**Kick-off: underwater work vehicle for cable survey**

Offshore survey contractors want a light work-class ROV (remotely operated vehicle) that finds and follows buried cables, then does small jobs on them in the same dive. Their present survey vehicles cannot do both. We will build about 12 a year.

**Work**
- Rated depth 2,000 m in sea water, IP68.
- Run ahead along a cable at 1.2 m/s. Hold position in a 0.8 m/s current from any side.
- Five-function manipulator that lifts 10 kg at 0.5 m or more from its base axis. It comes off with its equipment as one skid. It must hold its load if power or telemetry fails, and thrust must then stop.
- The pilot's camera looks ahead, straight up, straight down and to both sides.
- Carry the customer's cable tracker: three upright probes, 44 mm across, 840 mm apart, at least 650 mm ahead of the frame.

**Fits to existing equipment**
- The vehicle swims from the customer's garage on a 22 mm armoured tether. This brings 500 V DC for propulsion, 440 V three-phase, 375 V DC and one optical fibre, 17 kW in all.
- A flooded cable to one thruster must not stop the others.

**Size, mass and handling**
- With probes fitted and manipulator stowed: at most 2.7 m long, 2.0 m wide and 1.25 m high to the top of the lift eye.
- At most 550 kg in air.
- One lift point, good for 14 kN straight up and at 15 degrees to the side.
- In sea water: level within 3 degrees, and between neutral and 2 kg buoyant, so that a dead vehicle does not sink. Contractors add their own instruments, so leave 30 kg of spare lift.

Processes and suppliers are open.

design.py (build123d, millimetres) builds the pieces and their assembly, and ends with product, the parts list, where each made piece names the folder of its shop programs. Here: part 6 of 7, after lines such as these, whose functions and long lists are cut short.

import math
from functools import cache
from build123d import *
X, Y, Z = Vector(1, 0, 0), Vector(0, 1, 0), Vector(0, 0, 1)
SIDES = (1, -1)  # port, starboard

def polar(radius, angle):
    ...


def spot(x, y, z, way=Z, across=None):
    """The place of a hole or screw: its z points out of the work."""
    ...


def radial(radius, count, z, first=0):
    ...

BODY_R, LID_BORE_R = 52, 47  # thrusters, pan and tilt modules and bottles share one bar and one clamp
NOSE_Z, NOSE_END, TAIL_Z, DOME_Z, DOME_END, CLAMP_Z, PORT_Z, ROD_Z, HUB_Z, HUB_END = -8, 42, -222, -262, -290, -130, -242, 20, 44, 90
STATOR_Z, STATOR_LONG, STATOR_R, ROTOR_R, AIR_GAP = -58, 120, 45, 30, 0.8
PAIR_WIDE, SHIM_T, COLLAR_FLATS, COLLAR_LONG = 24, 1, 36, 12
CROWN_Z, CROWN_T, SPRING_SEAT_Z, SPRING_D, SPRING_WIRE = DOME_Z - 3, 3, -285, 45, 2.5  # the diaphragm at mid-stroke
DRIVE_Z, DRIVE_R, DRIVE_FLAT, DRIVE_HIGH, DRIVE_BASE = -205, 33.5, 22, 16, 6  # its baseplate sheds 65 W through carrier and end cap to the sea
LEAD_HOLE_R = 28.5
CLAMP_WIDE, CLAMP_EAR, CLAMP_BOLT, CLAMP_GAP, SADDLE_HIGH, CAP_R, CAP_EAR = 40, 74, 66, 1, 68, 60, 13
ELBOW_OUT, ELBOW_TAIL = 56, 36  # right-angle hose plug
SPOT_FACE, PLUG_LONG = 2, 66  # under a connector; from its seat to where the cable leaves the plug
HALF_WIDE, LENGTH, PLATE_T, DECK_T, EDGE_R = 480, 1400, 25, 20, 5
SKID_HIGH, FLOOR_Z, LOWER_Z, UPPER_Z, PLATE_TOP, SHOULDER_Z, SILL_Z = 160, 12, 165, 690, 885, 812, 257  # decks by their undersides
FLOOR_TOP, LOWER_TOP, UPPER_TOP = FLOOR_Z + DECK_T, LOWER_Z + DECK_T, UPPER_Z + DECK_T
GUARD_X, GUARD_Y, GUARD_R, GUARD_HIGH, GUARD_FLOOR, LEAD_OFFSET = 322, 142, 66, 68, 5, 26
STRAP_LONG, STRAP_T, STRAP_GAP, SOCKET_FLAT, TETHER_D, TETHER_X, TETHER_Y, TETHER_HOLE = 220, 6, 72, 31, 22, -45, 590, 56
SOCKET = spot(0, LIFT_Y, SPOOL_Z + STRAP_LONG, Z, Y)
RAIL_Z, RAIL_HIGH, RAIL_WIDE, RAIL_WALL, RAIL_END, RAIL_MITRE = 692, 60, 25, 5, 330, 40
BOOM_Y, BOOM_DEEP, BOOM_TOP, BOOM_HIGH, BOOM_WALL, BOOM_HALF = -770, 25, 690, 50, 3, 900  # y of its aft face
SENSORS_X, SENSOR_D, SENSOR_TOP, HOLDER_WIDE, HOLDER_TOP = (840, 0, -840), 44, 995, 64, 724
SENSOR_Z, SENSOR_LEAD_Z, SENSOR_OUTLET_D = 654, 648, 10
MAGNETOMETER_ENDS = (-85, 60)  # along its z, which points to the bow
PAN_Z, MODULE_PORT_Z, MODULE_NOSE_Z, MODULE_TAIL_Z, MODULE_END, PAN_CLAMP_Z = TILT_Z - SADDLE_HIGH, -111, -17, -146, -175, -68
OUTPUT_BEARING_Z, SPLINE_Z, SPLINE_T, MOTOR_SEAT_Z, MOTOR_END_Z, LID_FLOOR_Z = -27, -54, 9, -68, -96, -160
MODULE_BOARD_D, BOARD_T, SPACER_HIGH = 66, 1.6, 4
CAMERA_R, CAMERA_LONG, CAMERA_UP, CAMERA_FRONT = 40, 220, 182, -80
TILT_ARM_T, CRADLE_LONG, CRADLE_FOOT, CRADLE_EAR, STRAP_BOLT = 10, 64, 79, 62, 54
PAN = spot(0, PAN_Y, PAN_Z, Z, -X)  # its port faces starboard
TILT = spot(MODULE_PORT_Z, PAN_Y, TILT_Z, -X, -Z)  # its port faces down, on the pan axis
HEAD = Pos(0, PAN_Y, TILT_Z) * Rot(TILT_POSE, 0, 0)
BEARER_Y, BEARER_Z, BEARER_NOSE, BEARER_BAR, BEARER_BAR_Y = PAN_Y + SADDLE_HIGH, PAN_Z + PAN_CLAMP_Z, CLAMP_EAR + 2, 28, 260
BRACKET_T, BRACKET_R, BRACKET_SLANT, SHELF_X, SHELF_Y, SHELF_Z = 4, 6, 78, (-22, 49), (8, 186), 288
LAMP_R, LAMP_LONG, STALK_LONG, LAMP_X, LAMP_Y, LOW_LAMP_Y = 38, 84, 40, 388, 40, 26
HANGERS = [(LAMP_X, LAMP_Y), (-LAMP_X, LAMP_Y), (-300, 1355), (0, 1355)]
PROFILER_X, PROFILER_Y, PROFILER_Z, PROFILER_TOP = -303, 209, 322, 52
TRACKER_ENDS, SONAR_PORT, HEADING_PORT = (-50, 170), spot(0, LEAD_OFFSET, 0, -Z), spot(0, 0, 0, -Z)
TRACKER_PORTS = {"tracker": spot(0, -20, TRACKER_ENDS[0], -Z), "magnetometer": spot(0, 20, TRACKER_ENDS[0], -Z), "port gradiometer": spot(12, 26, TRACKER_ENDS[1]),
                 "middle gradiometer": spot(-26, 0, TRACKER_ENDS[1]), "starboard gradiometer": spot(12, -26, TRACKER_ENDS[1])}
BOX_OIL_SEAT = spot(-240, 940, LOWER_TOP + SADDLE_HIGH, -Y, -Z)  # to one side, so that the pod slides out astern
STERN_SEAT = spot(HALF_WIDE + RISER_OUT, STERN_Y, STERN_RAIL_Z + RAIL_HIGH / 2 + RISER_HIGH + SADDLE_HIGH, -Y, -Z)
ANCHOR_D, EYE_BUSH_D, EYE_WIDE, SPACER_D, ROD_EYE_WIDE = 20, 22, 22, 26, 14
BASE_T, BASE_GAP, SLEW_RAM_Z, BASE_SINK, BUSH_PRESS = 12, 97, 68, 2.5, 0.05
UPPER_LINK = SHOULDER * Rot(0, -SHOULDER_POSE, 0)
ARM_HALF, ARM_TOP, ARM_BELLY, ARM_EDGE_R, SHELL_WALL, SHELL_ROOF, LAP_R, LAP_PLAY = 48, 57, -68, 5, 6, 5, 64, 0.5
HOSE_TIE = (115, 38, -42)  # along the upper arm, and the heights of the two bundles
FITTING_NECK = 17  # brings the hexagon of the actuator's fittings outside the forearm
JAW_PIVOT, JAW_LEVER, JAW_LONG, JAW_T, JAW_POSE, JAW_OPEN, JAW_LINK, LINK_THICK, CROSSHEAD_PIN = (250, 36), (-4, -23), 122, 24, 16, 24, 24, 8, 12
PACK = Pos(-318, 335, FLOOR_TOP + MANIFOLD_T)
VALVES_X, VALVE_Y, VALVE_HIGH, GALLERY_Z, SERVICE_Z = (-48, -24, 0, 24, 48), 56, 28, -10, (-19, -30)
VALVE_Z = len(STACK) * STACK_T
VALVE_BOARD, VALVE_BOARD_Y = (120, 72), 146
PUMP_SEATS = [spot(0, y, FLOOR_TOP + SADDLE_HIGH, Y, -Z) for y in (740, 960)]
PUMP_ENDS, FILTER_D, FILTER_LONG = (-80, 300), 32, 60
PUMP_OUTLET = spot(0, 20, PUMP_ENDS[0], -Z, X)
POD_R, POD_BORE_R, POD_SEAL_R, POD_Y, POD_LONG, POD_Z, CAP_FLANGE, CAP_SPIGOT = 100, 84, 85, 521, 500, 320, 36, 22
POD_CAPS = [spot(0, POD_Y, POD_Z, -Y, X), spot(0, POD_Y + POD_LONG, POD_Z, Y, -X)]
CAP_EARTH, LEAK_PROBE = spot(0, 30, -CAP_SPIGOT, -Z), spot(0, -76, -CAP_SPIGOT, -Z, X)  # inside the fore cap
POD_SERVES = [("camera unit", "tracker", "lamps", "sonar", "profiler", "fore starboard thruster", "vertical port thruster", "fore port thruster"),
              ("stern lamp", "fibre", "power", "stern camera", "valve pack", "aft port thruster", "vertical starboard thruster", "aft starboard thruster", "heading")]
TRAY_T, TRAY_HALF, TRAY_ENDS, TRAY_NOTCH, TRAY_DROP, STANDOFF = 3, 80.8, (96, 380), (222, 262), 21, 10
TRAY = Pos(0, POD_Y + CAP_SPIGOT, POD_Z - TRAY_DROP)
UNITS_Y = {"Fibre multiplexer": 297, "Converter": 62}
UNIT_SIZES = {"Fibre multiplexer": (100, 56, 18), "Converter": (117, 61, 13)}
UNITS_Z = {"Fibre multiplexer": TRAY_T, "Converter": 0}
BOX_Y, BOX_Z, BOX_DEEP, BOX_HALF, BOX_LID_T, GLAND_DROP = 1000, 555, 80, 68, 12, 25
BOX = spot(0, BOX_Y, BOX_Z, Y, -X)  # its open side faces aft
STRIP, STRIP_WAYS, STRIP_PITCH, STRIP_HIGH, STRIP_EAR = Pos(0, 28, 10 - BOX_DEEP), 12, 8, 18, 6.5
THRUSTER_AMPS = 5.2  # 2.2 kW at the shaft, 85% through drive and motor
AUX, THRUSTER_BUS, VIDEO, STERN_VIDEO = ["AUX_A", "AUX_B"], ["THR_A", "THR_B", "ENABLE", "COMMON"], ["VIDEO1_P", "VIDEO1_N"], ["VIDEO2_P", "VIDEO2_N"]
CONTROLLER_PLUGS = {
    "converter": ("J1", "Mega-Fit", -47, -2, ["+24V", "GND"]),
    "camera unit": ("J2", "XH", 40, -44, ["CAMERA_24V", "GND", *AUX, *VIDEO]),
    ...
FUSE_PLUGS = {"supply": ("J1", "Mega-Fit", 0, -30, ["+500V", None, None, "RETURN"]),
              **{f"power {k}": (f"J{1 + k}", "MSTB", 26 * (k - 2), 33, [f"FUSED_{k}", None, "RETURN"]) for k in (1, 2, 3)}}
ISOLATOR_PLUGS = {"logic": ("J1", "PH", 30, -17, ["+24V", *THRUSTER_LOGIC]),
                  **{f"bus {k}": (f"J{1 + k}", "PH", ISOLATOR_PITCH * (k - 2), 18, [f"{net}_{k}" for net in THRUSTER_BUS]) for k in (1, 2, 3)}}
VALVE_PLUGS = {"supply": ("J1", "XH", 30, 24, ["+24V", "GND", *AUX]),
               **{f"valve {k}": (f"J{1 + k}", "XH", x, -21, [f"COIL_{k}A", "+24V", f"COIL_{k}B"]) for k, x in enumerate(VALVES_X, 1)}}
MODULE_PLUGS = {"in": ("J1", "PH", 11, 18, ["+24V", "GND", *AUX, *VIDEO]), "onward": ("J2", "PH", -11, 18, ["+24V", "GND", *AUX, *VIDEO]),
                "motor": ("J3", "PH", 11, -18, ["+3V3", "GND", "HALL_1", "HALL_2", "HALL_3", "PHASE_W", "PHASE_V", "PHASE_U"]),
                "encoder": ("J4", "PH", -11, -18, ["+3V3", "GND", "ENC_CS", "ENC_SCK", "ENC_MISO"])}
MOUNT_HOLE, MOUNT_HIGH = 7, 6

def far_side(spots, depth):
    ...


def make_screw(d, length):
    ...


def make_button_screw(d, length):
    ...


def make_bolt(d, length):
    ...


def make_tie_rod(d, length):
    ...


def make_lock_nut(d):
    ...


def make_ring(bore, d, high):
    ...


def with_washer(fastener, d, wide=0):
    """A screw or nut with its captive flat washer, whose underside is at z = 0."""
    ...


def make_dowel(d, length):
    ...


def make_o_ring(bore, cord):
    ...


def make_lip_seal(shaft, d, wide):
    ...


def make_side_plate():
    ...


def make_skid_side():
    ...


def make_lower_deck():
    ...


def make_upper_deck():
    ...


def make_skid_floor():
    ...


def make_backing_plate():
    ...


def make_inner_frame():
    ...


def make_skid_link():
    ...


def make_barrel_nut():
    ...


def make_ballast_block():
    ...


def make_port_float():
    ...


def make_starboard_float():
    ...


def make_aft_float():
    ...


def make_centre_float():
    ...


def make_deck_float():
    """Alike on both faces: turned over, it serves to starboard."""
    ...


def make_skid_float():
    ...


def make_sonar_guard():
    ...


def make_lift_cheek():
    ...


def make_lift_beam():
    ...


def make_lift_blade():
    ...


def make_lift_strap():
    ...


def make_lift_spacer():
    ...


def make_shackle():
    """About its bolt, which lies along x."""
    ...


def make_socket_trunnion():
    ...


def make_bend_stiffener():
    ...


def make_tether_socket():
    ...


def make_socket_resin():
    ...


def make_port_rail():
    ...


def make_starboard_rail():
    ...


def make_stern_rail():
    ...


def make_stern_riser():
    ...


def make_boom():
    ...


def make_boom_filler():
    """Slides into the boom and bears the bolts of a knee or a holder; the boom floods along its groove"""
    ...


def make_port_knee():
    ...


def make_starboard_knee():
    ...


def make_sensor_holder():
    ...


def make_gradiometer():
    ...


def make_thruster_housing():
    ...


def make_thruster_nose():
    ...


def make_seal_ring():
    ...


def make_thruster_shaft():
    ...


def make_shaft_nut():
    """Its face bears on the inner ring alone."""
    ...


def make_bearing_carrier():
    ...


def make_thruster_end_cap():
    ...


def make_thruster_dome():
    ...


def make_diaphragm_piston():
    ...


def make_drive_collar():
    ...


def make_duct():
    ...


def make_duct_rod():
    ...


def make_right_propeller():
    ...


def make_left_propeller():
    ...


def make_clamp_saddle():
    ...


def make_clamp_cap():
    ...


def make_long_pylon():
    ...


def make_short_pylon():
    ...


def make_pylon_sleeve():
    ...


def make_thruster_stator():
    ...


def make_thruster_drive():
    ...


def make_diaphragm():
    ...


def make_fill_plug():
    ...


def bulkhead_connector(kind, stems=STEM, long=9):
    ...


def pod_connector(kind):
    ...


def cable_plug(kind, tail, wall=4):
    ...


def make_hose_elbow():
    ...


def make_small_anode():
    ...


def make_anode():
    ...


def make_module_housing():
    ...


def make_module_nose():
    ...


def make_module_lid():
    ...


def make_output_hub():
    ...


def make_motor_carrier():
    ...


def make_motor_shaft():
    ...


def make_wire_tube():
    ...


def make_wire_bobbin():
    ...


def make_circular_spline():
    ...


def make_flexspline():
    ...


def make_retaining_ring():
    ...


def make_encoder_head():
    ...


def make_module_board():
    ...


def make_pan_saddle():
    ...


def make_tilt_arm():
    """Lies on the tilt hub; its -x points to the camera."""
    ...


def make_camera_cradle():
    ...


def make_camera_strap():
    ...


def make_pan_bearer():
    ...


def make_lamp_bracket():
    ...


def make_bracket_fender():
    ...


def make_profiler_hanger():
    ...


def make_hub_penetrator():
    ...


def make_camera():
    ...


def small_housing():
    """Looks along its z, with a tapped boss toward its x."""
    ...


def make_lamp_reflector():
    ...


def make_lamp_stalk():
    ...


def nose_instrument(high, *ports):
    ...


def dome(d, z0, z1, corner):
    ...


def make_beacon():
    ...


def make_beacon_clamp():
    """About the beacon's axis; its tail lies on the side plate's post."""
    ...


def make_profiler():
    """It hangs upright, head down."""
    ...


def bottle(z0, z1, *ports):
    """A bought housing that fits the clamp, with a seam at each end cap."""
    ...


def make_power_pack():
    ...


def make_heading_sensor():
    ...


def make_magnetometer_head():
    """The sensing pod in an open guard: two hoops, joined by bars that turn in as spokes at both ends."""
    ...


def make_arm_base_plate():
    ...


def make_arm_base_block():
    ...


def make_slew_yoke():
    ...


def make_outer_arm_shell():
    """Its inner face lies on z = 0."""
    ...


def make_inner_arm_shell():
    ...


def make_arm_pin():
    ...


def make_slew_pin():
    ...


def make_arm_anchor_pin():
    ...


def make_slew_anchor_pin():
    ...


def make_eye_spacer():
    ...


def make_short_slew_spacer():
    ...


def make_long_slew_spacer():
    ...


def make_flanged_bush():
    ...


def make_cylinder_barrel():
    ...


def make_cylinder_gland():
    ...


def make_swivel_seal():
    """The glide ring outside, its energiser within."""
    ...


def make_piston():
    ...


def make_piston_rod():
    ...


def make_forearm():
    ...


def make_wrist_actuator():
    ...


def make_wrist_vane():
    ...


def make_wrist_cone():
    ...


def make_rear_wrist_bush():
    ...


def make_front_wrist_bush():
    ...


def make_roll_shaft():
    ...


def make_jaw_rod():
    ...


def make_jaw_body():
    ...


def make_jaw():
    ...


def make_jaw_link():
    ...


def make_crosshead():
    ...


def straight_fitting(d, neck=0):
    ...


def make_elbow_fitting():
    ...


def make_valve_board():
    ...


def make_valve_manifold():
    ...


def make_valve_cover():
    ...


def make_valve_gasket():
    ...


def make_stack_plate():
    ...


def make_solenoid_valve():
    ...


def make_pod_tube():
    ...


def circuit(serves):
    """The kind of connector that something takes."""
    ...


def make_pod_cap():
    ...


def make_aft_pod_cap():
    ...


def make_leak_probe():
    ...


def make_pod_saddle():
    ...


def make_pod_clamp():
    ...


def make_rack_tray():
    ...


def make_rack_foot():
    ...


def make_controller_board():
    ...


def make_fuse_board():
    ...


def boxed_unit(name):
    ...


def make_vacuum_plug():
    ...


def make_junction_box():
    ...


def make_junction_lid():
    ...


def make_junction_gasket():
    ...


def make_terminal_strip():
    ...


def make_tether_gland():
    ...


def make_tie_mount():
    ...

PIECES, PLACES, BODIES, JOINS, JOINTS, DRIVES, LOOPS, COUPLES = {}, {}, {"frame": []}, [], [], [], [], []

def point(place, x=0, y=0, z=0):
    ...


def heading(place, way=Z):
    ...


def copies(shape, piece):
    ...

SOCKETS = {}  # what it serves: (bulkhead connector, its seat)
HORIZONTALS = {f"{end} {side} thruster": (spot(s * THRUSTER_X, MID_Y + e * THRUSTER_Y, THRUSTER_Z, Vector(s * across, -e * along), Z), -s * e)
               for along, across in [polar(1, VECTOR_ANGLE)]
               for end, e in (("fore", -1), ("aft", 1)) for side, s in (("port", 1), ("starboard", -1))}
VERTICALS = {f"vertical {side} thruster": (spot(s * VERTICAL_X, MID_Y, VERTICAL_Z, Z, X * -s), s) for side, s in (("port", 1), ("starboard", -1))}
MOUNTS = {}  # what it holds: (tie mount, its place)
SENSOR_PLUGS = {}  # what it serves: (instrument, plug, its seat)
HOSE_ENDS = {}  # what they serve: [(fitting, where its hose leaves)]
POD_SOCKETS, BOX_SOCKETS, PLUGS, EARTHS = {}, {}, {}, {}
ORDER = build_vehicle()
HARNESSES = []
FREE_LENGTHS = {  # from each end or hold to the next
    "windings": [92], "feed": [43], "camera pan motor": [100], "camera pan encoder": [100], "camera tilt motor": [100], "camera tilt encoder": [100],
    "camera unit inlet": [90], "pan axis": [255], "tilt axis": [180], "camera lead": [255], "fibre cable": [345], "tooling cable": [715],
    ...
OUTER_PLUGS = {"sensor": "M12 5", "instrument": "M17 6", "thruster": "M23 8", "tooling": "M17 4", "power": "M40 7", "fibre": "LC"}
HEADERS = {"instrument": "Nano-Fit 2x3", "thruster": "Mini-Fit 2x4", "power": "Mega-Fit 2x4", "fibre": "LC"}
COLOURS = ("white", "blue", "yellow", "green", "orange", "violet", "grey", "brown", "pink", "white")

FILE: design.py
def end(copy, place, by="lead", **words):
    """A harness's end on a piece: the wires leave along the place's z."""
    return {"on": copy, "by": by, "at": point(place), "out": heading(place), **words}


def outer_plug(sockets, serves, tail=Pos(0, 0, PLUG_LONG)):
    socket, seat = sockets[serves]
    return end(socket, seat * tail, OUTER_PLUGS[circuit(serves)], drawn=PLUGS[socket], keyed="colour sleeve")


def sensor_plug(serves):
    unit, plug, seat = SENSOR_PLUGS[serves]
    return end(unit, seat * Pos(0, 0, PLUG_LONG), OUTER_PLUGS["sensor"], drawn=plug, keyed="colour sleeve")


def pigtail(sockets, serves, **words):
    socket, seat = sockets[serves]
    return end(socket, far_side([seat], 9)[0], **words)


def tie(copy, at, along):
    return {"tie": copy, "at": list(at), "along": list(along)}


def mounted(name, d, aside=0):
    copy, place = MOUNTS[name]
    return tie(copy, point(place, y=aside, z=MOUNT_HIGH + d / 2 + 0.2), heading(place, X))


def harness(name, ends, ways, **words):
    """Each way runs from an end or a hold, over points and holds, to another."""
    holds, runs, lengths = [], [], iter(FREE_LENGTHS.get(name) or FREE_LENGTHS.get(name.split()[-1], ()))
    for way in ways:
        run = []
        for stop in way:
            if isinstance(stop, dict):
                holds += [stop] * (stop not in holds)
                stop = f"hold {holds.index(stop) + 1}"
            run += [stop, None] if isinstance(stop, str) else [list(stop)]
        runs.append([next(lengths, 0) if item is None else item for item in run[:-1]])
    if cover := words.pop("cover", None):
        runs = [{"via": run, "cover": cover} for run in runs]
    HARNESSES.append({"name": name, "ends": ends, "holds": {f"hold {k}": h for k, h in enumerate(holds, 1)}, "runs": runs, **words})


def cable(name, kind, d, amps, start, *way, **words):
    harness(name, {"a": start, "b": way[-1]}, [["a", *way[:-1], "b"]], cables=[{"kind": kind, "d": d, "from": "a", "to": "b", "amps": amps}], **words)


def cores(nets, start, finish, size="AWG24 PTFE", amps=0.5, first=1):
    """Wires pin for pin; first is the first pin at the finish."""
    used = [(pin, net) for pin, net in enumerate(nets, 1) if net]
    supply = lambda net: "black" if net in ("GND", "RETURN", "0V") or "LAMP" in net else "red" if net[0] == "+" or "24V" in net or "FUSED" in net else None
    colour = lambda pin, net: "green-yellow" if net == "PE" else supply(net) or COLOURS[pin - 1]
    return [[net, f"{start}.{pin}", f"{finish}.{k}", f"{size} {colour(pin, net)}", amps if supply(net) or net[:4] in ("PHAS", "COIL") else 0.02]
            for k, (pin, net) in enumerate(used, first)]


def header(board, plugs, serves, high=32, **words):
    """A board's connector as an end, a point above it, and its nets."""
    piece, number = board.split("-")
    ref, _, x, y, nets = plugs[serves]
    return {"board": board, "ref": ref, "keyed": "marker sleeve", **words}, point(PLACES[piece][int(number) - 1], x, y, high), nets


def board_lead(name, plug, way, far_end, after, size="AWG24 PTFE", amps=0.5):
    near_end, above, nets = plug
    harness(name, {"a": near_end, "b": far_end}, [["a", above, *way, "b"]], wires=cores(nets, "a", "b", size, amps), after=after, cover="twisted")


def wire_thruster(name, t, number):
    drive, heavy, fine = f"Thruster drive-{number}", "AWG20 PTFE 600 V", "AWG26 PTFE"
    socket = lambda x, pins: end(drive, t * spot(x, 0, DRIVE_Z - DRIVE_HIGH, -Z), f"Mini-Fit 2x{pins}", row=heading(t, Y), fitted_in_place=True)
    harness(name + " windings", {"a": end(f"Thruster stator-{number}", t * spot(-33.8, 0, STATOR_Z - STATOR_LONG - 5, X - Z)), "b": socket(-9, 5)},
            [["a", point(t, -LEAD_HOLE_R, 0, -196), point(t, -LEAD_HOLE_R, 0, -236), point(t, -18, 0, -247), "b"]], after=drive, cover="sleeve",
            wires=cores(["PHASE_U", "PHASE_V", "PHASE_W", "PE"], "a", "b", heavy, THRUSTER_AMPS)
            + cores([None] * 4 + ["+5V", "GND", "HALL_1", "HALL_2", "HALL_3"], "a", "b", fine, 0.02, 5))
    harness(name + " feed", {"a": pigtail(SOCKETS, name), "b": socket(9, 4)}, [["a", point(t, 20, 0, PORT_Z - 4), "b"]], after=f"@{name} end cap",
            wires=cores(["+500V", "RETURN", "PE"], "a", "b", heavy, THRUSTER_AMPS) + cores([None] * 3 + THRUSTER_BUS, "a", "b", fine, 0.02, 4))

def wire_camera_unit():
    fine, after = "AWG26 PTFE flex", "Hub penetrator-1"
    plug = lambda k, serves: header(f"Module board-{k}", MODULE_PLUGS, serves, 22, fitted_in_place=serves != "encoder")
    for k, (name, m) in enumerate((("camera pan", PAN), ("camera tilt", TILT)), 1):
        board_lead(name + " motor", plug(k, "motor"), [], end(f"Module stator-{k}", m * spot(0, -25, MOTOR_END_Z + 1, -Z)), after, fine, 1)
        board_lead(name + " encoder", plug(k, "encoder"), [], end(f"Encoder head-{k}", m * spot(-26, 0, MOTOR_END_Z - 2, -Z)), after, fine, 0.05)
    board_lead("camera unit inlet", plug(1, "in"), [], pigtail(SOCKETS, "camera unit", out=list(X - Z)), after, fine, 1.5)
    tilt_in, above, _ = plug(2, "in")
    board_lead("pan axis", plug(1, "onward"), [point(PAN, z=z) for z in (-118, -100, -60, 0, 30)] + [point(TILT, 20, 8, MODULE_PORT_Z - 4), above],
               tilt_in, after, fine, 1)
    board_lead("tilt axis", plug(2, "onward"), [point(TILT, z=z) for z in (-118, -100, -80, -60)], end(after, TILT * spot(0, 0, -14, -Z)), after, fine, 0.3)
    cable("camera lead", "3x2x0.25 screened cable", 6, 0.3, end("Hub penetrator-1", HEAD * spot(MODULE_PORT_Z - TILT_ARM_T - 6, 9, 0, Y), "mould"),
          point(HEAD, -118, 56, 28), point(HEAD, -88, 64, 100), point(HEAD, -74, 68, 168), end("Camera-1", HEAD * spot(-CAMERA_R, 70, CAMERA_UP, -X)), after="Camera strap-1")


def cap_header(serves):
    """The inner end of a pod connector. The aft ones have service loops behind the rack, and are plugged in while their cap is held off."""
    socket, seat = POD_SOCKETS[serves]
    return end(socket, far_side([seat], CAP_FLANGE + CAP_SPIGOT)[0], HEADERS[circuit(serves)], row=list(X), keyed="marker sleeve")


def earth(serves, out):
    screw, place = EARTHS[serves]
    return {"on": screw, "by": "ring M4", "at": point(place), "out": list(out), "row": heading(place)}


def wire_pod():
    plug, after, on_rack = lambda serves: header("Controller board-1", CONTROLLER_PLUGS, serves), "@rack", "Fibre multiplexer-1"
    for serves, way, size, amps in (
            ("camera unit", [], "AWG24", 1.5), ("tracker", [], "AWG24", 0.5), ("lamps", [], "AWG20", 5), ("sonar", [], "AWG24", 0.4), ("profiler", [], "AWG24", 0.35),
            ("valve pack", [(62, 850, 345), (70, 935, 325), (50, 950, 275), (35, 962, 310)], "AWG24", 2),
            ("stern camera", [(30, 850, 385), (60, 915, 360), (35, 935, 320), (25, 950, 355)], "AWG24", 0.15),
            ("stern lamp", [(-62, 850, 345), (-70, 935, 325), (-50, 950, 275), (-35, 962, 310)], "AWG20", 1.7),
            ("heading", [(-58, 850, 365), (-50, 915, 335), (-20, 935, 290), (10, 950, 300)], "AWG24", 0.05)):
        board_lead(serves + " pigtail", plug(serves), way, cap_header(serves), after, size + " PTFE", amps)
    board_lead("leak lead", plug("leak probe"), [(-50, 630, 330), (-70, 600, 300), (-62, 580, 272), (-32, 560, 250)],
               end("Leak probe-1", POD_CAPS[0] * LEAK_PROBE * spot(-8, 0, 2.5, -X)), after, amps=0.02)
    top = lambda unit, x, y=0: TRAY * Pos(x, UNITS_Y[unit] + y, UNITS_Z[unit] + UNIT_SIZES[unit][2])
    for serves, x, by in (("multiplexer", 6, "JST XH 10"), ("video", -22, "JST PH 4")):
        socket = top("Fibre multiplexer", x, -15)
        board_lead(serves + " lead", plug(serves), [point(socket, z=24)], end(on_rack, socket, by, row=list(X)), on_rack, amps=0.25)
    board_lead("24 V lead", header("Controller board-1", CONTROLLER_PLUGS, "converter", 48), [(-40, 680, 366), (-32, 625, 345)],
               end("Converter-1", top("Converter", -30, 15), "solder", row=list(X), pitch=8), after, "AWG14 PTFE", 12.5)
    fuse = lambda k, serves, high=26: header(f"Fuse board-{k}", FUSE_PLUGS, serves, high)
    isolator = lambda k, serves: header(f"Isolator board-{k}", ISOLATOR_PLUGS, serves, 26)
    for k, serves, way in ((1, "fore thrusters", [(70, 740, 335), (73, 771, 300), (62, 740, 278), (50, 700, 266)]),
                           (2, "aft thrusters", [(68, 780, 330), (70, 800, 298), (60, 850, 278), (35, 888, 270), (-5, 888, 266)])):
        logic, below, _ = isolator(k, "logic")
        near_end, above, nets = plug(serves)
        board_lead(serves + " bus", (near_end, above, [nets[0] + ">+24V", *nets[1:]]), [*way, below], logic, on_rack, amps=0.1)
    for k, (serves_all, out) in enumerate(zip(POD_SERVES, (-Y, Y)), 1):
        for channel, serves in enumerate(serves_all[5:8], 1):
            (power, under, rail), (bus, below, signals), size = fuse(k, f"power {channel}", 40), isolator(k, f"bus {channel}"), "AWG18 PTFE 600 V"
            harness(serves + " pigtail", {"power": power, "bus": bus, "earth": earth(serves, out), "b": cap_header(serves)},
                    [["b", under, "power"], ["b", below, "bus"], ["b", "earth"]], after=after,
                    wires=cores(rail, "power", "b", size, THRUSTER_AMPS) + cores(signals, "bus", "b", amps=0.02, first=3) + cores(["PE"], "earth", "b", size, first=7))
    (fore_in, fore_below, rail), (aft_in, aft_below, _) = fuse(1, "supply", 42), fuse(2, "supply", 42)
    upper, lower, heavy = {"at": [12, 880, 368], "along": list(-Y)}, {"at": [52, 785, 270], "along": [-0.8, 0, -0.6]}, "AWG14 PTFE 600 V"
    harness("power pigtail", {"fore": fore_in, "aft": aft_in, "b": cap_header("power"), "earth": earth("power", -Y),
                              "converter": end("Converter-1", top("Converter", 25, 15), "solder", row=list(X), pitch=10)},
            [["b", (-12, 945, 360), (5, 925, 335), upper], [upper, (14, 760, 380), (20, 660, 372), "converter"], [upper, (40, 845, 350), (66, 860, 315), "earth"],
             [upper, (45, 825, 355), (70, 785, 305), lower], [lower, fore_below, "fore"], [lower, aft_below, "aft"]], after=after, cover="ties",
            wires=cores(rail, "fore", "b", heavy, 3 * THRUSTER_AMPS) + cores(rail, "aft", "b", heavy, 3 * THRUSTER_AMPS, 3)
            + cores(["+375V", "0V"], "converter", "b", "AWG16 PTFE 600 V", 1, 5) + cores(["PE"], "earth", "b", heavy, first=7))
    harness("earth strap", {"a": earth("foot", X), "b": earth("fore cap", X)}, [["a", (32, 555, 325), "b"]], wires=cores(["PE"], "a", "b", heavy), after="Converter-1")
    cable("fibre pigtail", "fibre", 2, 0, end(on_rack, top("Fibre multiplexer", -15, 28) * spot(0, 0, -1.5, Y)), (-22, 915, 335), cap_header("fibre"), after=after)


def wire_tether():
    gland = BOX * spot(0, -GLAND_DROP, -BOX_DEEP, -Z)
    size, light, inside = "AWG10 PTFE 600 V", "AWG18 PTFE 600 V", "Junction gasket-1"
    circuits = {"tooling": [(["PHASE_1", "PHASE_2", "PHASE_3", "PE"], light, 1.6)],
                "power": [(["+500V", "RETURN"] * 2, size, 3 * THRUSTER_AMPS), (["+375V", "0V"], light, 1), (["PE"], size, 0)]}
    ways = lambda middle, side: end("Terminal strip-1", BOX * STRIP * Pos(middle * STRIP_PITCH, side * 10, STRIP_HIGH), "ferrule", row=list(-X), pitch=STRIP_PITCH)

    def wires(groups):
        found = []
        for nets, gauge, amps in groups:
            found += cores([None] * len(found) + nets, "a", "b", gauge, amps, len(found) + 1)
        return found

    # One length from the garage, through socket and gland; its jacket ends inside the box, and its cores go on to the terminals
    ends = {"garage": {"by": "open", "at": point(SOCKET, z=300), "out": list(-Z)}, "a": {"by": "strip", "at": point(gland, z=-14), "along": list(Y)},
            "b": ways(-0.5, -1), "fibre": pigtail(BOX_SOCKETS, "fibre", by="LC", row=list(X))}
    potted = {"by": "Socket resin-1", "at": point(SOCKET, z=33), "along": list(-Z), "after": "Socket resin-1"}
    sealed = {"by": "Tether gland-1", "at": point(gland, z=14), "along": list(Y)}
    harness("tether", ends, [["garage", potted, (-55, 660, 1160), *[(TETHER_X, TETHER_Y, z) for z in (970, 800, 630)], (-20, 690, 515), sealed, "a"],
                             ["a", point(BOX, 0, -5, -22), "b"], ["a", "fibre"]], wires=wires(circuits["tooling"] + circuits["power"]), after=inside,
            cables=[{"kind": "orange aramid-armoured tether cable", "d": TETHER_D, "from": "garage", "to": "a", "amps": 6 * THRUSTER_AMPS},
                    {"kind": "fibre", "d": 0.9, "from": "a", "to": "fibre"}])
    for kind, way, finish in (("tooling", (-75, -20, -30), ways(-4, 1)), ("power", (45, 0, -20), ways(1.5, 1))):
        harness(kind + " leads", {"a": pigtail(BOX_SOCKETS, kind), "b": finish}, [["a", point(BOX, *way), "b"]], wires=wires(circuits[kind]), after=inside)
    harness("box earth", {"a": ways(5.5, -1), "b": earth("junction box", X)}, [["a", point(BOX, 44, 2, -30), point(BOX, 42, -18, -52), "b"]],
            wires=cores(["PE"], "a", "b", size), after=inside)
    cable("power cable", "7x4 cable", 16, 3 * THRUSTER_AMPS, outer_plug(BOX_SOCKETS, "power"), (0, 1200, 480), outer_plug(POD_SOCKETS, "power"))
    cable("fibre cable", "fibre", 6, 0, outer_plug(BOX_SOCKETS, "fibre"), (-50, 1205, 470), outer_plug(POD_SOCKETS, "fibre"))
    cable("tooling cable", "4x1 cable", 9, 1.6, outer_plug(BOX_SOCKETS, "tooling"), (90, 1220, 490), (95, 1255, 320), (55, 1195, 180), (25, 1110, 118),
          end("Power pack-1", spot(20, 1040, 115, Y)))


def wire_thruster_cables():
    ways = {"vertical port thruster": [(8, 365, 250), (60, 345, 215), (105, 420, 212), (116, 505, 275), tie("Inner frame-1", (119.8, 525, 420), Z), (108, 570, 490), (112, 668, 497)],
            "vertical starboard thruster": [(-8, 1177, 250), (-55, 1210, 225), (-105, 1175, 230), (-119, 1132, 285),
                                            tie("Inner frame-2", (-119.8, 1128, 340), Z), (-116, 1075, 435), (-112, 930, 460), (-105, 745, 495)]}
    for k, (s, side) in enumerate(zip(SIDES, ("port", "starboard")), 1):
        ways[f"fore {side} thruster"] = [(s * 70, 352, 268), (s * 137, 330, 250), (s * 175, 280, 262), (s * 166, 230, 335), (s * 160, 226, 400),
                                         *[tie(f"Inner frame-{k}", (s * 155.2, 242, z), Z) for z in (475, 560)], (s * 162, 225, 630), (s * 172, 140, 640)]
        ways[f"aft {side} thruster"] = [(s * 62, 1198, 272), (s * 125, 1225, 268), (s * 172, 1178, 295), tie(f"Inner frame-{k}", (s * 155.2, 1140, 375), Z),
                                        (s * 160, 1165, 570), (s * 172, 1255, 636)]
    for name, way in ways.items():
        cable(name + " cable", "3x1 + 2x2x0.25 screened cable", 10, THRUSTER_AMPS, outer_plug(POD_SOCKETS, name), *way, outer_plug(SOCKETS, name))


def wire_instruments():
    pod, d = lambda serves: outer_plug(POD_SOCKETS, serves), 6
    cable("camera hose", "yellow oil-filled cable", 26, 1.5, pod("camera unit"), (75, 360, 321), (140, 318, 325), (225, 285, 310), (250, 195, 245),
          mounted("camera hose", 26), (60, 50, 218), (-10, 38, 228), (-75, 50, 252), (-110, 104, 285), outer_plug(SOCKETS, "camera unit", spot(-ELBOW_TAIL, 0, ELBOW_OUT, -X)))
    split, ends = {"at": [0, 355, 420], "along": [0, -0.5, 0.866]}, {"a": pod("lamps"), "low": end("Lamp-1", spot(6 - LAMP_R, LOW_LAMP_Y + 22, SHELF_Z + STALK_LONG + LAMP_R, -X))}
    ways = [["a", split], [split, (-30, 315, 448), tie("Pan bearer-1", (-66, 235, BEARER_Z + CLAMP_WIDE / 2 + 3.2), -Y), (-90, 150, 422), (-82, 72, 385), "low"]]
    for k, (s, side) in enumerate(zip(SIDES, ("port", "starboard")), 2):
        ends[side] = end(f"Lamp-{k}", spot(s * LAMP_X, LAMP_Y + LAMP_LONG / 2, UPPER_Z - STALK_LONG - LAMP_R, Y))
        ways.append([split, (s * 60, 325, 530), (s * 137, 328, 615), mounted(side + " lamp 1", d), (s * 362, 328, 676), mounted(side + " lamp 2", d), side])
    harness("bow lamps", ends, ways, cables=[{"kind": "2x0.75 cable", "d": d, "from": "a", "to": lamp, "amps": 1.7} for lamp in ("low", "port", "starboard")])
    data, hole = "2x2x0.5 screened cable", (-GUARD_X, GUARD_Y + LEAD_OFFSET)
    cable("sonar cable", data, d, 0.4, pod("sonar"), (-65, 358, 390), (-137, 340, 540), (-195, 305, 650), mounted("sonar", d), (-312, 215, 635), (*hole, 672), (*hole, 780),
          sensor_plug("sonar"), after="Sonar guard-2")
    cable("profiler cable", data, d, 0.35, pod("profiler"), (-66, 362, 325), (-130, 312, 352),
          tie("Profiler hanger-1", (-208, 264, PROFILER_Z + PROFILER_TOP - 3.2), (*polar(-1, 30), 0)),
          end("Profiler-1", Pos(PROFILER_X, PROFILER_Y, PROFILER_Z) * radial(44, 1, 42, 30)[0]))
    cable("tracker cable", data, d, 0.5, pod("tracker"), (70, 368, 378), (137, 378, 365), (180, 435, 260), mounted("tracker", d), (195, 640, 200), (235, 668, 232),
          sensor_plug("tracker"))
    cable("stern lamp cable", "2x0.75 cable", d, 1.7, pod("stern lamp"), (-80, 1215, 370), (-80, 1290, 560), (-137, 1338, 608),
          end("Lamp-4", spot(HANGERS[2][0] + LAMP_R - 6, HANGERS[2][1] - 22, UPPER_Z - STALK_LONG - LAMP_R, X)))
    cable("stern camera cable", data, d, 0.15, pod("stern camera"), (42, 1205, 420), (30, 1165, 620), mounted("stern camera", d),
          end("Stern camera-1", spot(0, HANGERS[3][1] - LAMP_LONG / 2, UPPER_Z - STALK_LONG - LAMP_R, -Y)))
    cable("magnetometer cable", data, d, 0.1, end("Magnetometer-1", STERN_SEAT * spot(0, -BODY_R, -50, -Y)), (420, 1592, 835), (408, 1530, 715), (404, 1440, 672), mounted("magnetometer 1", d),
          mounted("magnetometer 2", d), mounted("magnetometer 3", d), (172, 903, 640), (162, 900, 520), *[tie("Inner frame-1", (153.2, 900, z), -Z) for z in (380, 290)],
          mounted("magnetometer 4", d), (230, 690, 215), (280, 660, 248), sensor_plug("magnetometer"))
    cable("heading cable", data, d, 0.05, sensor_plug("heading"), (88, 1340, 598), (78, 1295, 640), mounted("heading", d), (66, 1170, 620),
          (62, 1230, 420), (30, 1212, 345), pod("heading"))
    probe = lambda k, s: end(f"Gradiometer-{k}", spot(SENSORS_X[k - 1] + s * SENSOR_OUTLET_D / 2, BOOM_Y + HOLDER_WIDE / 2, SENSOR_LEAD_Z, X * s))
    on_boom = lambda x, s: tie("Boom-1", (x, BOOM_Y + 2.7, 652), X * s)
    along_rail = lambda rail, x, z=RAIL_Z - 8, shift=0: [tie(rail, (x, y + shift, z), Y) for y in (-625, -368, -127)]
    from_tip = lambda s: [(s * 790, -739, 648), on_boom(s * 650, -s), (s * 520, -745, 645), (s * 468, -685, 652)]
    # Tied down the side plates' posts, the leads cannot reach a propeller
    down = lambda side, x, aside=0: [(x, -10, 665 - aside), (x, 60, 650 - aside), mounted(side + " post 1", 5, aside), (x, 118 - aside, 500),
                                     (x, 118 - aside, 400), mounted(side + " post 2", 5, aside)]
    lead = "2x2x0.25 screened cable", 5, 0.1
    cable("port gradiometer", *lead, probe(1, -1), *from_tip(1), *along_rail("Port rail-1", HALF_WIDE - 2.7), *down("port", 446, 2.7),
          (400, 125, 240), (320, 165, 238), sensor_plug("port gradiometer"))
    cable("middle gradiometer", *lead, probe(2, 1), (50, -739, 648), on_boom(160, 1), on_boom(330, 1), (420, -720, 655), (462, -660, 690),
          *along_rail("Port rail-1", HALF_WIDE - 2.7, RAIL_Z + 2, 14), *down("port", 446, -2.7), (390, 112, 275), (300, 155, 278),
          sensor_plug("middle gradiometer"))
    cable("starboard gradiometer", *lead, probe(3, 1), *from_tip(-1), *along_rail("Starboard rail-1", 2.7 - HALF_WIDE), *down("starboard", -446),
          (-420, 100, 215), *[tie("Lower deck-1", (x, 95, LOWER_TOP + 2.7), X) for x in (-240, 240)], (300, 120, 200), (265, 175, 232),
          sensor_plug("starboard gradiometer"))


def hoses(name, d, starts, trunk, finishes):
    """Hydraulic hoses, each from its fitting over points to a shared trunk of holds, and from there over points to its other fitting."""
    ends, ways = {}, [trunk] * (len(trunk) > 1)
    for k, ((start, *before), (*behind, finish)) in enumerate(zip(starts, finishes)):
        ends |= {f"a{k}": start, f"b{k}": finish}
        ways += [[f"a{k}", *before, trunk[0]], [trunk[-1], *behind, f"b{k}"]]
    harness(name + " hoses", ends, ways, cables=[{"kind": "black thermoplastic hydraulic hose", "d": d, "from": f"a{k}", "to": f"b{k}"} for k in range(len(starts))],
            after="Oil filter-1")  # on the bench, while the skid is open from above


def wire_skid():
    plug, inside = lambda serves: header("Valve board-1", VALVE_PLUGS, serves, 24), "Valve board-1"
    for k, x in enumerate(VALVES_X, 1):
        board_lead(f"valve {k} coils", plug(f"valve {k}"), [point(PACK, x, VALVE_Y + 50, VALVE_Z + 36)], end(f"Solenoid valve-{k}", PACK * Pos(x, VALVE_Y + 34, VALVE_Z + 25.5)), inside, amps=0.42)
    board_lead("valve pack feed", plug("supply"), [point(PACK, 10, VALVE_BOARD_Y + 20, 40)], pigtail(SOCKETS, "valve pack"), inside, amps=2)
    cable("valve pack cable", "2x2x1 screened cable", 8, 2, outer_plug(POD_SOCKETS, "valve pack"), (45, 1200, 318), (10, 1232, 260), (-30, 1195, 170), (-90, 1110, 95),
          mounted("valve pack", 8), (-185, 785, 60), (-275, 690, 90), outer_plug(SOCKETS, "valve pack"))
    fitting = lambda serves, k=0: end(*HOSE_ENDS[serves][k], "fitting")
    cable("junction box oil", "black PU hose 6x4", 6, 0, fitting("junction box"), (-100, 1105, 505), (-118, 1146, 440), tie("Inner frame-2", (-121.8, 1152, 360), -Z),
          (-126, 1178, 305), (-170, 1190, 270), (-222, 1150, 255), (-240, 1085, 253), end("Compensator-1", BOX_OIL_SEAT * spot(0, 0, -90, -Z), "fitting"))
    cable("camera unit oil", "black PU hose 6x4", 6, 0, fitting("camera oil"), (70, 800, 530), (78, 635, 555), (88, 535, 660), mounted("camera oil", 6),
          (112, 305, 640), tie("Inner frame-1", (121.8, 260, 540), -Z), (120, 225, 455), (114, 160, 443), fitting("pan module"))
    cable("valve pack oil", "black PU hose 6x4", 6, 0, fitting("valve cover"), (-320, 750, 50), mounted("valve oil", 6), (-150, 1010, 55), (-50, 1120, 70),
          end("Compensator-2", spot(-20, 1200, 80, -Y), "fitting"))
    cable("suction hose", "black PU hose 10x8", 10, 0, end("Compensator-2", spot(15, 1200, 80, -Y), "fitting"), end("Power pack-1", spot(0, 1040, 75, Y), "fitting"))
    tank = end("Power pack-1", spot(-BODY_R, 700, FLOOR_TOP + SADDLE_HIGH, -X), "fitting")
    filtered = end("Oil filter-1", PUMP_SEATS[0] * PUMP_OUTLET * spot(0, -FILTER_D / 2, 11, -Y), "fitting")
    hoses("supply", 8, [[fitting("supply", 0), (-165, 430, 50)], [fitting("supply", 1), (-150, 415, 50)]], [mounted("supply", 13.6)],
          [[(-120, 625, 80), filtered], [(-140, 670, 85), tank]])
    # The hoses arch over from their banjos, and pass on either side of the profiler's slot
    service = lambda first, count, lean, *way: [[fitting("service", k), point(Pos(lean, -18, 24) * HOSE_ENDS["service"][k][1]), *way] for k in range(first, first + count)]
    hoses("arm slew", 5, service(0, 2, -10), [mounted("arm slew", 8.5)],
          [[(-392, 150, 100), fitting("arm slew", 0)], [(-402, 150, 115), (-402, 55, 122), fitting("arm slew", 1)]])
    # Two bundles of four hoses lie in loops in the skid's bow, which pay out as the arm slews; they are tied to the upper arm, and part there
    bundle = 12
    top, low = (tie("Inner arm shell-1", point(UPPER_LINK, HOSE_TIE[0], ARM_HALF + bundle / 2, w), heading(UPPER_LINK, X)) for w in HOSE_TIE[1:])
    hoses("upper", 5, service(2, 4, 12, (-230, 268, 60)), [mounted("upper hoses", bundle), (-20, 150, 80), (25, 95, 115), (-60, 60, 145), (-250, 54, 146), (-278, 20, 138), top],
          [[(-180, 8, 127), (-175, 41, 110), (-225, 49, 102), (-275, 22, 101), fitting("elbow", 0)],
           [(-190, 3, 130), (-178, 21, 117), (-192, 32, 102), (-208, 7, 99), fitting("elbow", 1)],
           [(-110, 34, 124), (-75, 55, 101), fitting("jaw roll", 0)], [(-105, 39, 134), (-55, 62, 109), fitting("jaw roll", 1)]])
    hoses("lower", 5, service(6, 4, 16, (-180, 297, 62)), [mounted("lower hoses", bundle), (20, 215, 45), (70, 140, 42), (-40, 85, 40), (-250, 59, 42), (-280, 20, 49), low],
          [[(-182, 3, 48), (-160, 20, 53), (-172, 36, 67), (-189, 12, 74), fitting("shoulder", 0)],
           [(-187, 8, 50), (-184, 41, 62), (-221, 49, 74), (-259, 22, 78), fitting("shoulder", 1)],
           [(-80, 29, 53), (0, 55, 90), fitting("jaw grip", 0)], [(-80, 29, 46), (20, 58, 88), fitting("jaw grip", 1)]])


for number, (name, (t, _)) in enumerate({**VERTICALS, **HORIZONTALS}.items(), 1):
    wire_thruster(name, t, number)
for wire in (wire_camera_unit, wire_pod, wire_tether, wire_thruster_cables, wire_instruments, wire_skid):
    wire()


if __name__ == "__main__":
    assembly = Compound(children=[
        *copies(make_thruster_housing(), "Thruster housing"),  # Thruster housing
        *copies(make_thruster_end_cap(), "Thruster end cap"),  # Thruster end cap
        *copies(make_thruster_dome(), "Thruster dome"),  # Thruster dome
        *copies(make_bearing_carrier(), "Bearing carrier"),  # Bearing carrier
        *copies(make_clamp_saddle(), "Clamp saddle"),  # Clamp saddle
        *copies(make_clamp_cap(), "Clamp cap"),  # Clamp cap
        *copies(make_thruster_nose(), "Thruster nose"),  # Thruster nose
        *copies(make_seal_ring(), "Seal ring"),  # Seal ring
        *copies(make_long_pylon(), "Long pylon"),  # Long pylon
        *copies(make_short_pylon(), "Short pylon"),  # Short pylon
        *copies(make_thruster_shaft(), "Thruster shaft"),  # Thruster shaft
        *copies(make_duct_rod(), "Duct rod"),  # Duct rod
        *copies(make_duct(), "Duct"),  # Duct
        *copies(make_right_propeller(), "Right propeller"),  # Right propeller
        *copies(make_left_propeller(), "Left propeller"),  # Left propeller
        *copies(make_side_plate(), "Side plate"),  # Side plate
        *copies(make_skid_side(), "Skid side"),  # Skid side
        *copies(make_lower_deck(), "Lower deck"),  # Lower deck
        *copies(make_upper_deck(), "Upper deck"),  # Upper deck
        *copies(make_skid_floor(), "Skid floor"),  # Skid floor
        *copies(make_inner_frame(), "Inner frame"),  # Inner frame
        *copies(make_port_float(), "Port float"),  # Port float
        *copies(make_starboard_float(), "Starboard float"),  # Starboard float
        *copies(make_aft_float(), "Aft float"),  # Aft float
        *copies(make_skid_float(), "Skid float"),  # Skid float
        *copies(make_sonar_guard(), "Sonar guard"),  # Sonar guard
        *copies(make_skid_link(), "Skid link"),  # Skid link
        *copies(make_lift_cheek(), "Lift cheek"),  # Lift cheek
        *copies(make_lift_beam(), "Lift beam"),  # Lift beam
        *copies(make_lift_blade(), "Lift blade"),  # Lift blade
        *copies(make_lift_strap(), "Lift strap"),  # Lift strap
        *copies(make_lift_spacer(), "Lift spacer"),  # Lift spacer
        *copies(make_tether_socket(), "Tether socket"),  # Tether socket
        *copies(make_port_rail(), "Port rail"),  # Port rail
        *copies(make_starboard_rail(), "Starboard rail"),  # Starboard rail
        *copies(make_stern_rail(), "Stern rail"),  # Stern rail
        *copies(make_boom(), "Boom"),  # Boom
        *copies(make_port_knee(), "Port knee"),  # Port knee
        *copies(make_starboard_knee(), "Starboard knee"),  # Starboard knee
        *copies(make_stern_riser(), "Stern riser"),  # Stern riser
        *copies(make_sensor_holder(), "Sensor holder"),  # Sensor holder
        *copies(make_boom_filler(), "Boom filler"),  # Boom filler
        *copies(make_module_nose(), "Module nose"),  # Module nose
        *copies(make_module_lid(), "Module lid"),  # Module lid
        *copies(make_motor_carrier(), "Motor carrier"),  # Motor carrier
        *copies(make_pan_saddle(), "Pan saddle"),  # Pan saddle
        *copies(make_module_housing(), "Module housing"),  # Module housing
        *copies(make_output_hub(), "Output hub"),  # Output hub
        *copies(make_motor_shaft(), "Motor shaft"),  # Motor shaft
        *copies(make_wire_tube(), "Wire tube"),  # Wire tube
        *copies(make_wire_bobbin(), "Wire bobbin"),  # Wire bobbin
        *copies(make_tilt_arm(), "Tilt arm"),  # Tilt arm
        *copies(make_camera_cradle(), "Camera cradle"),  # Camera cradle
        *copies(make_camera_strap(), "Camera strap"),  # Camera strap
        *copies(make_pan_bearer(), "Pan bearer"),  # Pan bearer
        *copies(make_lamp_bracket(), "Lamp bracket"),  # Lamp bracket
        *copies(make_bracket_fender(), "Bracket fender"),  # Bracket fender
        *copies(make_profiler_hanger(), "Profiler hanger"),  # Profiler hanger
        *copies(make_clamp_saddle(), "Stern saddle"),  # Stern saddle
        *copies(make_clamp_cap(), "Stern cap"),  # Stern cap
        *copies(make_lamp_stalk(), "Lamp stalk"),  # Lamp stalk
        *copies(make_beacon_clamp(), "Beacon clamp"),  # Beacon clamp
        *copies(make_module_board(), "Module board"),  # Module board
        *copies(make_arm_base_plate(), "Arm base plate"),  # Arm base plate
        *copies(make_arm_base_block(), "Arm base block"),  # Arm base block
        *copies(make_slew_yoke(), "Slew yoke"),  # Slew yoke
        *copies(make_outer_arm_shell(), "Outer arm shell"),  # Outer arm shell
        *copies(make_inner_arm_shell(), "Inner arm shell"),  # Inner arm shell
        *copies(make_forearm(), "Forearm"),  # Forearm
        *copies(make_wrist_cone(), "Wrist cone"),  # Wrist cone
        *copies(make_jaw(), "Jaw"),  # Jaw
        *copies(make_valve_manifold(), "Valve manifold"),  # Valve manifold
        *copies(make_valve_cover(), "Valve cover"),  # Valve cover
        *copies(make_jaw_body(), "Jaw body"),  # Jaw body
        *copies(make_cylinder_barrel(), "Cylinder barrel"),  # Cylinder barrel
        *copies(make_cylinder_gland(), "Cylinder gland"),  # Cylinder gland
        *copies(make_piston(), "Piston"),  # Piston
        *copies(make_piston_rod(), "Piston rod"),  # Piston rod
        *copies(make_jaw_rod(), "Jaw rod"),  # Jaw rod
        *copies(make_roll_shaft(), "Roll shaft"),  # Roll shaft
        *copies(make_crosshead(), "Crosshead"),  # Crosshead
        *copies(make_arm_pin(), "Arm pin"),  # Arm pin
        *copies(make_slew_pin(), "Slew pin"),  # Slew pin
        *copies(make_arm_anchor_pin(), "Arm anchor pin"),  # Arm anchor pin
        *copies(make_slew_anchor_pin(), "Slew anchor pin"),  # Slew anchor pin
        *copies(make_jaw_link(), "Jaw link"),  # Jaw link
        *copies(make_eye_spacer(), "Eye spacer"),  # Eye spacer
        *copies(make_short_slew_spacer(), "Short slew spacer"),  # Short slew spacer
        *copies(make_long_slew_spacer(), "Long slew spacer"),  # Long slew spacer
        *copies(make_valve_gasket(), "Valve gasket"),  # Valve gasket
        *copies(make_pod_tube(), "Pod tube"),  # Pod tube
        *copies(make_pod_cap(), "Pod cap"),  # Pod cap
        *copies(make_junction_box(), "Junction box"),  # Junction box
        *copies(make_junction_lid(), "Junction lid"),  # Junction lid
        *copies(make_pod_saddle(), "Pod saddle"),  # Pod saddle
        *copies(make_pod_clamp(), "Pod clamp"),  # Pod clamp
        *copies(make_rack_tray(), "Rack tray"),  # Rack tray
        *copies(make_rack_foot(), "Rack foot"),  # Rack foot
        *copies(make_junction_gasket(), "Junction gasket"),  # Junction gasket
        *copies(make_controller_board(), "Controller board"),  # Controller board
        *copies(make_fuse_board(), "Fuse board"),  # Fuse board
        *copies(make_valve_board(), "Valve board"),  # Valve board
        *copies(make_aft_pod_cap(), "Aft pod cap"),  # Aft pod cap
        *copies(make_drive_collar(), "Drive collar"),  # Drive collar
        *copies(make_diaphragm_piston(), "Diaphragm piston"),  # Diaphragm piston
        *copies(make_pylon_sleeve(), "Pylon sleeve"),  # Pylon sleeve
        *copies(make_centre_float(), "Centre float"),  # Centre float
        *copies(make_deck_float(), "Deck float"),  # Deck float
        *copies(make_socket_trunnion(), "Socket trunnion"),  # Socket trunnion
        *copies(make_backing_plate(), "Backing plate"),  # Backing plate
        *copies(make_rear_wrist_bush(), "Rear wrist bush"),  # Rear wrist bush
        *copies(make_front_wrist_bush(), "Front wrist bush"),  # Front wrist bush
        *copies(make_thruster_stator(), "Thruster stator"),  # Thruster stator
        *copies(make_ring(25, 2 * ROTOR_R, STATOR_LONG), "Thruster rotor"),  # Thruster rotor
        *copies(make_ring(17, 25, 24), "Thrust bearing inner"),  # Thrust bearing inner
        *copies(make_ring(25.2, 40, 24), "Thrust bearing outer"),  # Thrust bearing outer
        *copies(make_shaft_nut(), "Shaft nut"),  # Shaft nut
        *copies(make_lip_seal(15, 30, 14), "Shaft seal"),  # Shaft seal
        *copies(make_thruster_drive(), "Thruster drive"),  # Thruster drive
        *copies(make_diaphragm(), "Diaphragm"),  # Diaphragm
        *copies(make_fill_plug(), "Fill plug"),  # Fill plug
        *copies(bulkhead_connector("instrument"), "Bulkhead connector"),  # Bulkhead connector
        *copies(bulkhead_connector("thruster"), "Thruster connector"),  # Thruster connector
        *copies(bulkhead_connector("power"), "Power connector"),  # Power connector
        *copies(bulkhead_connector("fibre"), "Optical connector"),  # Optical connector
        *copies(bulkhead_connector("tooling"), "Tooling connector"),  # Tooling connector
        *copies(pod_connector("instrument"), "Pod connector"),  # Pod connector
        *copies(pod_connector("thruster"), "Pod thruster connector"),  # Pod thruster connector
        *copies(pod_connector("power"), "Pod power connector"),  # Pod power connector
        *copies(pod_connector("fibre"), "Pod optical connector"),  # Pod optical connector
        *copies(cable_plug("instrument", 15), "Cable plug"),  # Cable plug
        *copies(cable_plug("thruster", 15), "Thruster plug"),  # Thruster plug
        *copies(cable_plug("power", 24), "Power plug"),  # Power plug
        *copies(cable_plug("fibre", 11), "Optical plug"),  # Optical plug
        *copies(cable_plug("tooling", 15), "Tooling plug"),  # Tooling plug
        *copies(make_small_anode(), "Small anode"),  # Small anode
        *copies(make_ring(SPRING_D - 2 * SPRING_WIRE, SPRING_D, CROWN_Z - CROWN_T - SPRING_SEAT_Z), "Diaphragm spring"),  # Diaphragm spring
        *copies(make_ring(34, 39.6, SHIM_T), "Bearing shim"),  # Bearing shim
        *copies(make_shackle(), "Shackle"),  # Shackle
        *copies(make_bolt(16, 85), "Shackle bolt"),  # Shackle bolt
        *copies(make_bolt(16, 110), "Strap bolt"),  # Strap bolt
        *copies(make_bend_stiffener(), "Bend stiffener"),  # Bend stiffener
        *copies(make_anode(), "Anode"),  # Anode
        *copies(make_barrel_nut(), "Barrel nut"),  # Barrel nut
        *copies(make_ring(10.5, 40, 3), "Wide washer"),  # Wide washer
        *copies(make_ballast_block(), "Ballast block"),  # Ballast block
        *copies(make_gradiometer(), "Gradiometer"),  # Gradiometer
        *copies(make_socket_resin(), "Socket resin"),  # Socket resin
        *copies(make_tie_mount(), "Tie mount"),  # Tie mount
        *copies(make_circular_spline(), "Circular spline"),  # Circular spline
        *copies(make_flexspline(), "Flexspline"),  # Flexspline
        *copies(make_ring(15.035, 49.4, 8), "Wave generator"),  # Wave generator
        *copies(make_ring(36, 59.95, 14), "Module stator"),  # Module stator
        *copies(make_ring(15.05, 35, 12), "Module rotor"),  # Module rotor
        *copies(make_encoder_head(), "Encoder head"),  # Encoder head
        *copies(make_ring(10, 24, 5), "Encoder ring"),  # Encoder ring
        *copies(make_ring(45, 49, 14), "Output bearing inner"),  # Output bearing inner
        *copies(make_ring(15, 18, 10), "Motor bearing inner"),  # Motor bearing inner
        *copies(make_ring(49.2, 58, 14), "Output bearing outer"),  # Output bearing outer
        *copies(make_ring(18.2, 24, 10), "Motor bearing outer"),  # Motor bearing outer
        *copies(make_ring(3.2, 6, SPACER_HIGH), "Board spacer"),  # Board spacer
        *copies(make_retaining_ring(), "Retaining ring"),  # Retaining ring
        *copies(make_lip_seal(45, 55, 7), "Output seal"),  # Output seal
        *copies(make_hub_penetrator(), "Hub penetrator"),  # Hub penetrator
        *copies(cable_plug("instrument", 30), "Hose plug"),  # Hose plug
        *copies(make_hose_elbow(), "Hose elbow"),  # Hose elbow
        *copies(make_camera(), "Camera"),  # Camera

        *copies(dome(56, -8, -3, 1), "Camera window"),  # Camera window
        *copies(small_housing(), "Lamp"),  # Lamp
        *copies(make_lamp_reflector(), "Lamp reflector"),  # Lamp reflector
        *copies(dome(30, LAMP_LONG / 2 - 8, LAMP_LONG / 2 - 1, 3), "Lamp lens"),  # Lamp lens
        *copies(small_housing(), "Stern camera"),  # Stern camera
        *copies(dome(56, LAMP_LONG / 2 - 8, LAMP_LONG / 2 - 2, 1), "Stern camera window"),  # Stern camera window
        *copies(nose_instrument(92, SONAR_PORT), "Sonar"),  # Sonar
        *copies(dome(62, 92, 140, 14), "Sonar head"),  # Sonar head
        *copies(nose_instrument(20), "Strobe"),  # Strobe
        *copies(dome(68, 20, 56, 6), "Strobe lens"),  # Strobe lens
        *copies(make_beacon(), "Beacon"),  # Beacon
        *copies(make_profiler(), "Profiler"),  # Profiler
        *copies(bottle(*TRACKER_ENDS, *TRACKER_PORTS.values()), "Tracker bottle"),  # Tracker bottle
        *copies(bottle(-90, 90), "Compensator"),  # Compensator
        *copies(bottle(*MAGNETOMETER_ENDS), "Magnetometer"),  # Magnetometer
        *copies(make_magnetometer_head(), "Magnetometer head"),  # Magnetometer head
        *copies(make_wrist_actuator(), "Wrist actuator"),  # Wrist actuator
        *copies(make_wrist_vane(), "Wrist vane"),  # Wrist vane
        *copies(make_flanged_bush(), "Flanged bush"),  # Flanged bush
        *copies(make_ring(ANCHOR_D, EYE_BUSH_D + BUSH_PRESS, EYE_WIDE), "Eye bush"),  # Eye bush
        *copies(make_ring(10, 12 + BUSH_PRESS, ROD_EYE_WIDE), "Rod eye bush"),  # Rod eye bush
        *copies(make_ring(10, 12 + BUSH_PRESS, JAW_T), "Jaw bush"),  # Jaw bush
        *copies(make_ring(42, 65.8, 0.95), "Thrust washer"),  # Thrust washer
        *copies(make_elbow_fitting(), "Elbow fitting"),  # Elbow fitting
        *copies(straight_fitting(6), "Hose fitting"),  # Hose fitting
        *copies(straight_fitting(8), "Supply fitting"),  # Supply fitting
        *copies(straight_fitting(6, FITTING_NECK), "Long fitting"),  # Long fitting
        *copies(make_stack_plate(), "Counterbalance plate"),  # Counterbalance plate
        *copies(make_stack_plate(), "Regulator plate"),  # Regulator plate
        *copies(make_solenoid_valve(), "Solenoid valve"),  # Solenoid valve
        *copies(make_power_pack(), "Power pack"),  # Power pack
        *copies(boxed_unit("Fibre multiplexer"), "Fibre multiplexer"),  # Fibre multiplexer
        *copies(boxed_unit("Converter"), "Converter"),  # Converter
        *copies(make_heading_sensor(), "Heading sensor"),  # Heading sensor
        *copies(make_leak_probe(), "Leak probe"),  # Leak probe
        *copies(make_terminal_strip(), "Terminal strip"),  # Terminal strip
        *copies(make_vacuum_plug(), "Vacuum plug"),  # Vacuum plug
        *copies(make_tether_gland(), "Tether gland"),  # Tether gland
        *copies(make_ring(15, 20.4, 9), "Tail bearing inner"),  # Tail bearing inner
        *copies(make_ring(21, 32, 9), "Tail bearing outer"),  # Tail bearing outer
        *copies(with_washer(make_button_screw(6, 12), 6, 18), "Pin screw with thread lock"),  # Pin screw with thread lock
        *copies(make_ring(3, 4.2, STANDOFF), "Standoff"),  # Standoff
        *copies(make_screw(8, 50), "Screw M8x50"),  # Screw M8x50
        *copies(make_o_ring(165, 3), "O-ring 165x3"),  # O-ring 165x3
        *copies(make_screw(5, 30), "Screw M5x30"),  # Screw M5x30
        *copies(make_screw(3, 8), "Screw M3x8"),  # Screw M3x8
        *copies(make_screw(3, 12), "Screw M3x12"),  # Screw M3x12
        *copies(make_screw(4, 12), "Screw M4x12"),  # Screw M4x12
        *copies(make_screw(4, 12), "Flexspline screw"),  # Flexspline screw
        *copies(make_screw(5, 25), "Screw M5x25"),  # Screw M5x25
        *copies(make_screw(8, 100), "Screw M8x100"),  # Screw M8x100
        *copies(make_lock_nut(8), "Lock nut M8"),  # Lock nut M8
        *copies(make_screw(8, 25), "Screw M8x25"),  # Screw M8x25
        *copies(make_screw(6, 25), "Screw M6x25"),  # Screw M6x25
        *copies(make_screw(8, 40), "Screw M8x40"),  # Screw M8x40
        *copies(make_o_ring(72, 2.5), "O-ring 72x2.5"),  # O-ring 72x2.5
        *copies(make_screw(4, 16), "Screw M4x16"),  # Screw M4x16
        *copies(make_screw(3, 16), "Screw M3x16"),  # Screw M3x16
        *copies(make_screw(3, 40), "Screw M3x40"),  # Screw M3x40
        *copies(make_screw(5, 20), "Screw M5x20"),  # Screw M5x20
        *copies(make_o_ring(11.5, 1.5), "O-ring 11.5x1.5"),  # O-ring 11.5x1.5
        *copies(make_o_ring(90, 2.5), "O-ring 90x2.5"),  # O-ring 90x2.5
        *copies(make_button_screw(4, 10), "Button screw M4x10"),  # Button screw M4x10
        *copies(make_screw(5, 16), "Screw M5x16"),  # Screw M5x16
        *copies(make_dowel(3, 10), "Dowel 3x10"),  # Dowel 3x10
        *copies(make_o_ring(58, 2.5), "O-ring 58x2.5"),  # O-ring 58x2.5
        *copies(make_lock_nut(12), "Lock nut M12"),  # Lock nut M12
        *copies(make_button_screw(8, 30), "Button screw M8x30"),  # Button screw M8x30
        *copies(make_lock_nut(6), "Lock nut M6"),  # Lock nut M6
        *copies(make_tie_rod(10, 300), "Tie rod M10x300"),  # Tie rod M10x300
        *copies(make_lock_nut(10), "Lock nut M10"),  # Lock nut M10
        *copies(make_tie_rod(8, 234), "Tie rod M8x234"),  # Tie rod M8x234
        *copies(make_lock_nut(16), "Lock nut M16"),  # Lock nut M16
        *copies(make_screw(5, 50), "Screw M5x50"),  # Screw M5x50
        *copies(make_swivel_seal(), "Swivel seal"),  # Swivel seal
        *copies(make_o_ring(24.5, 1.5), "O-ring 24.5x1.5"),  # O-ring 24.5x1.5
        *copies(make_o_ring(12, 2), "O-ring 12x2"),  # O-ring 12x2
        *copies(make_o_ring(21, 2.5), "O-ring 21x2.5"),  # O-ring 21x2.5
        *copies(make_screw(5, 80), "Screw M5x80"),  # Screw M5x80
        *copies(make_dowel(6, 24), "Dowel 6x24"),  # Dowel 6x24
        *copies(make_dowel(10, 65), "Dowel 10x65"),  # Dowel 10x65
        *copies(make_dowel(10, 45), "Dowel 10x45"),  # Dowel 10x45
        *copies(make_screw(8, 150), "Screw M8x150"),  # Screw M8x150
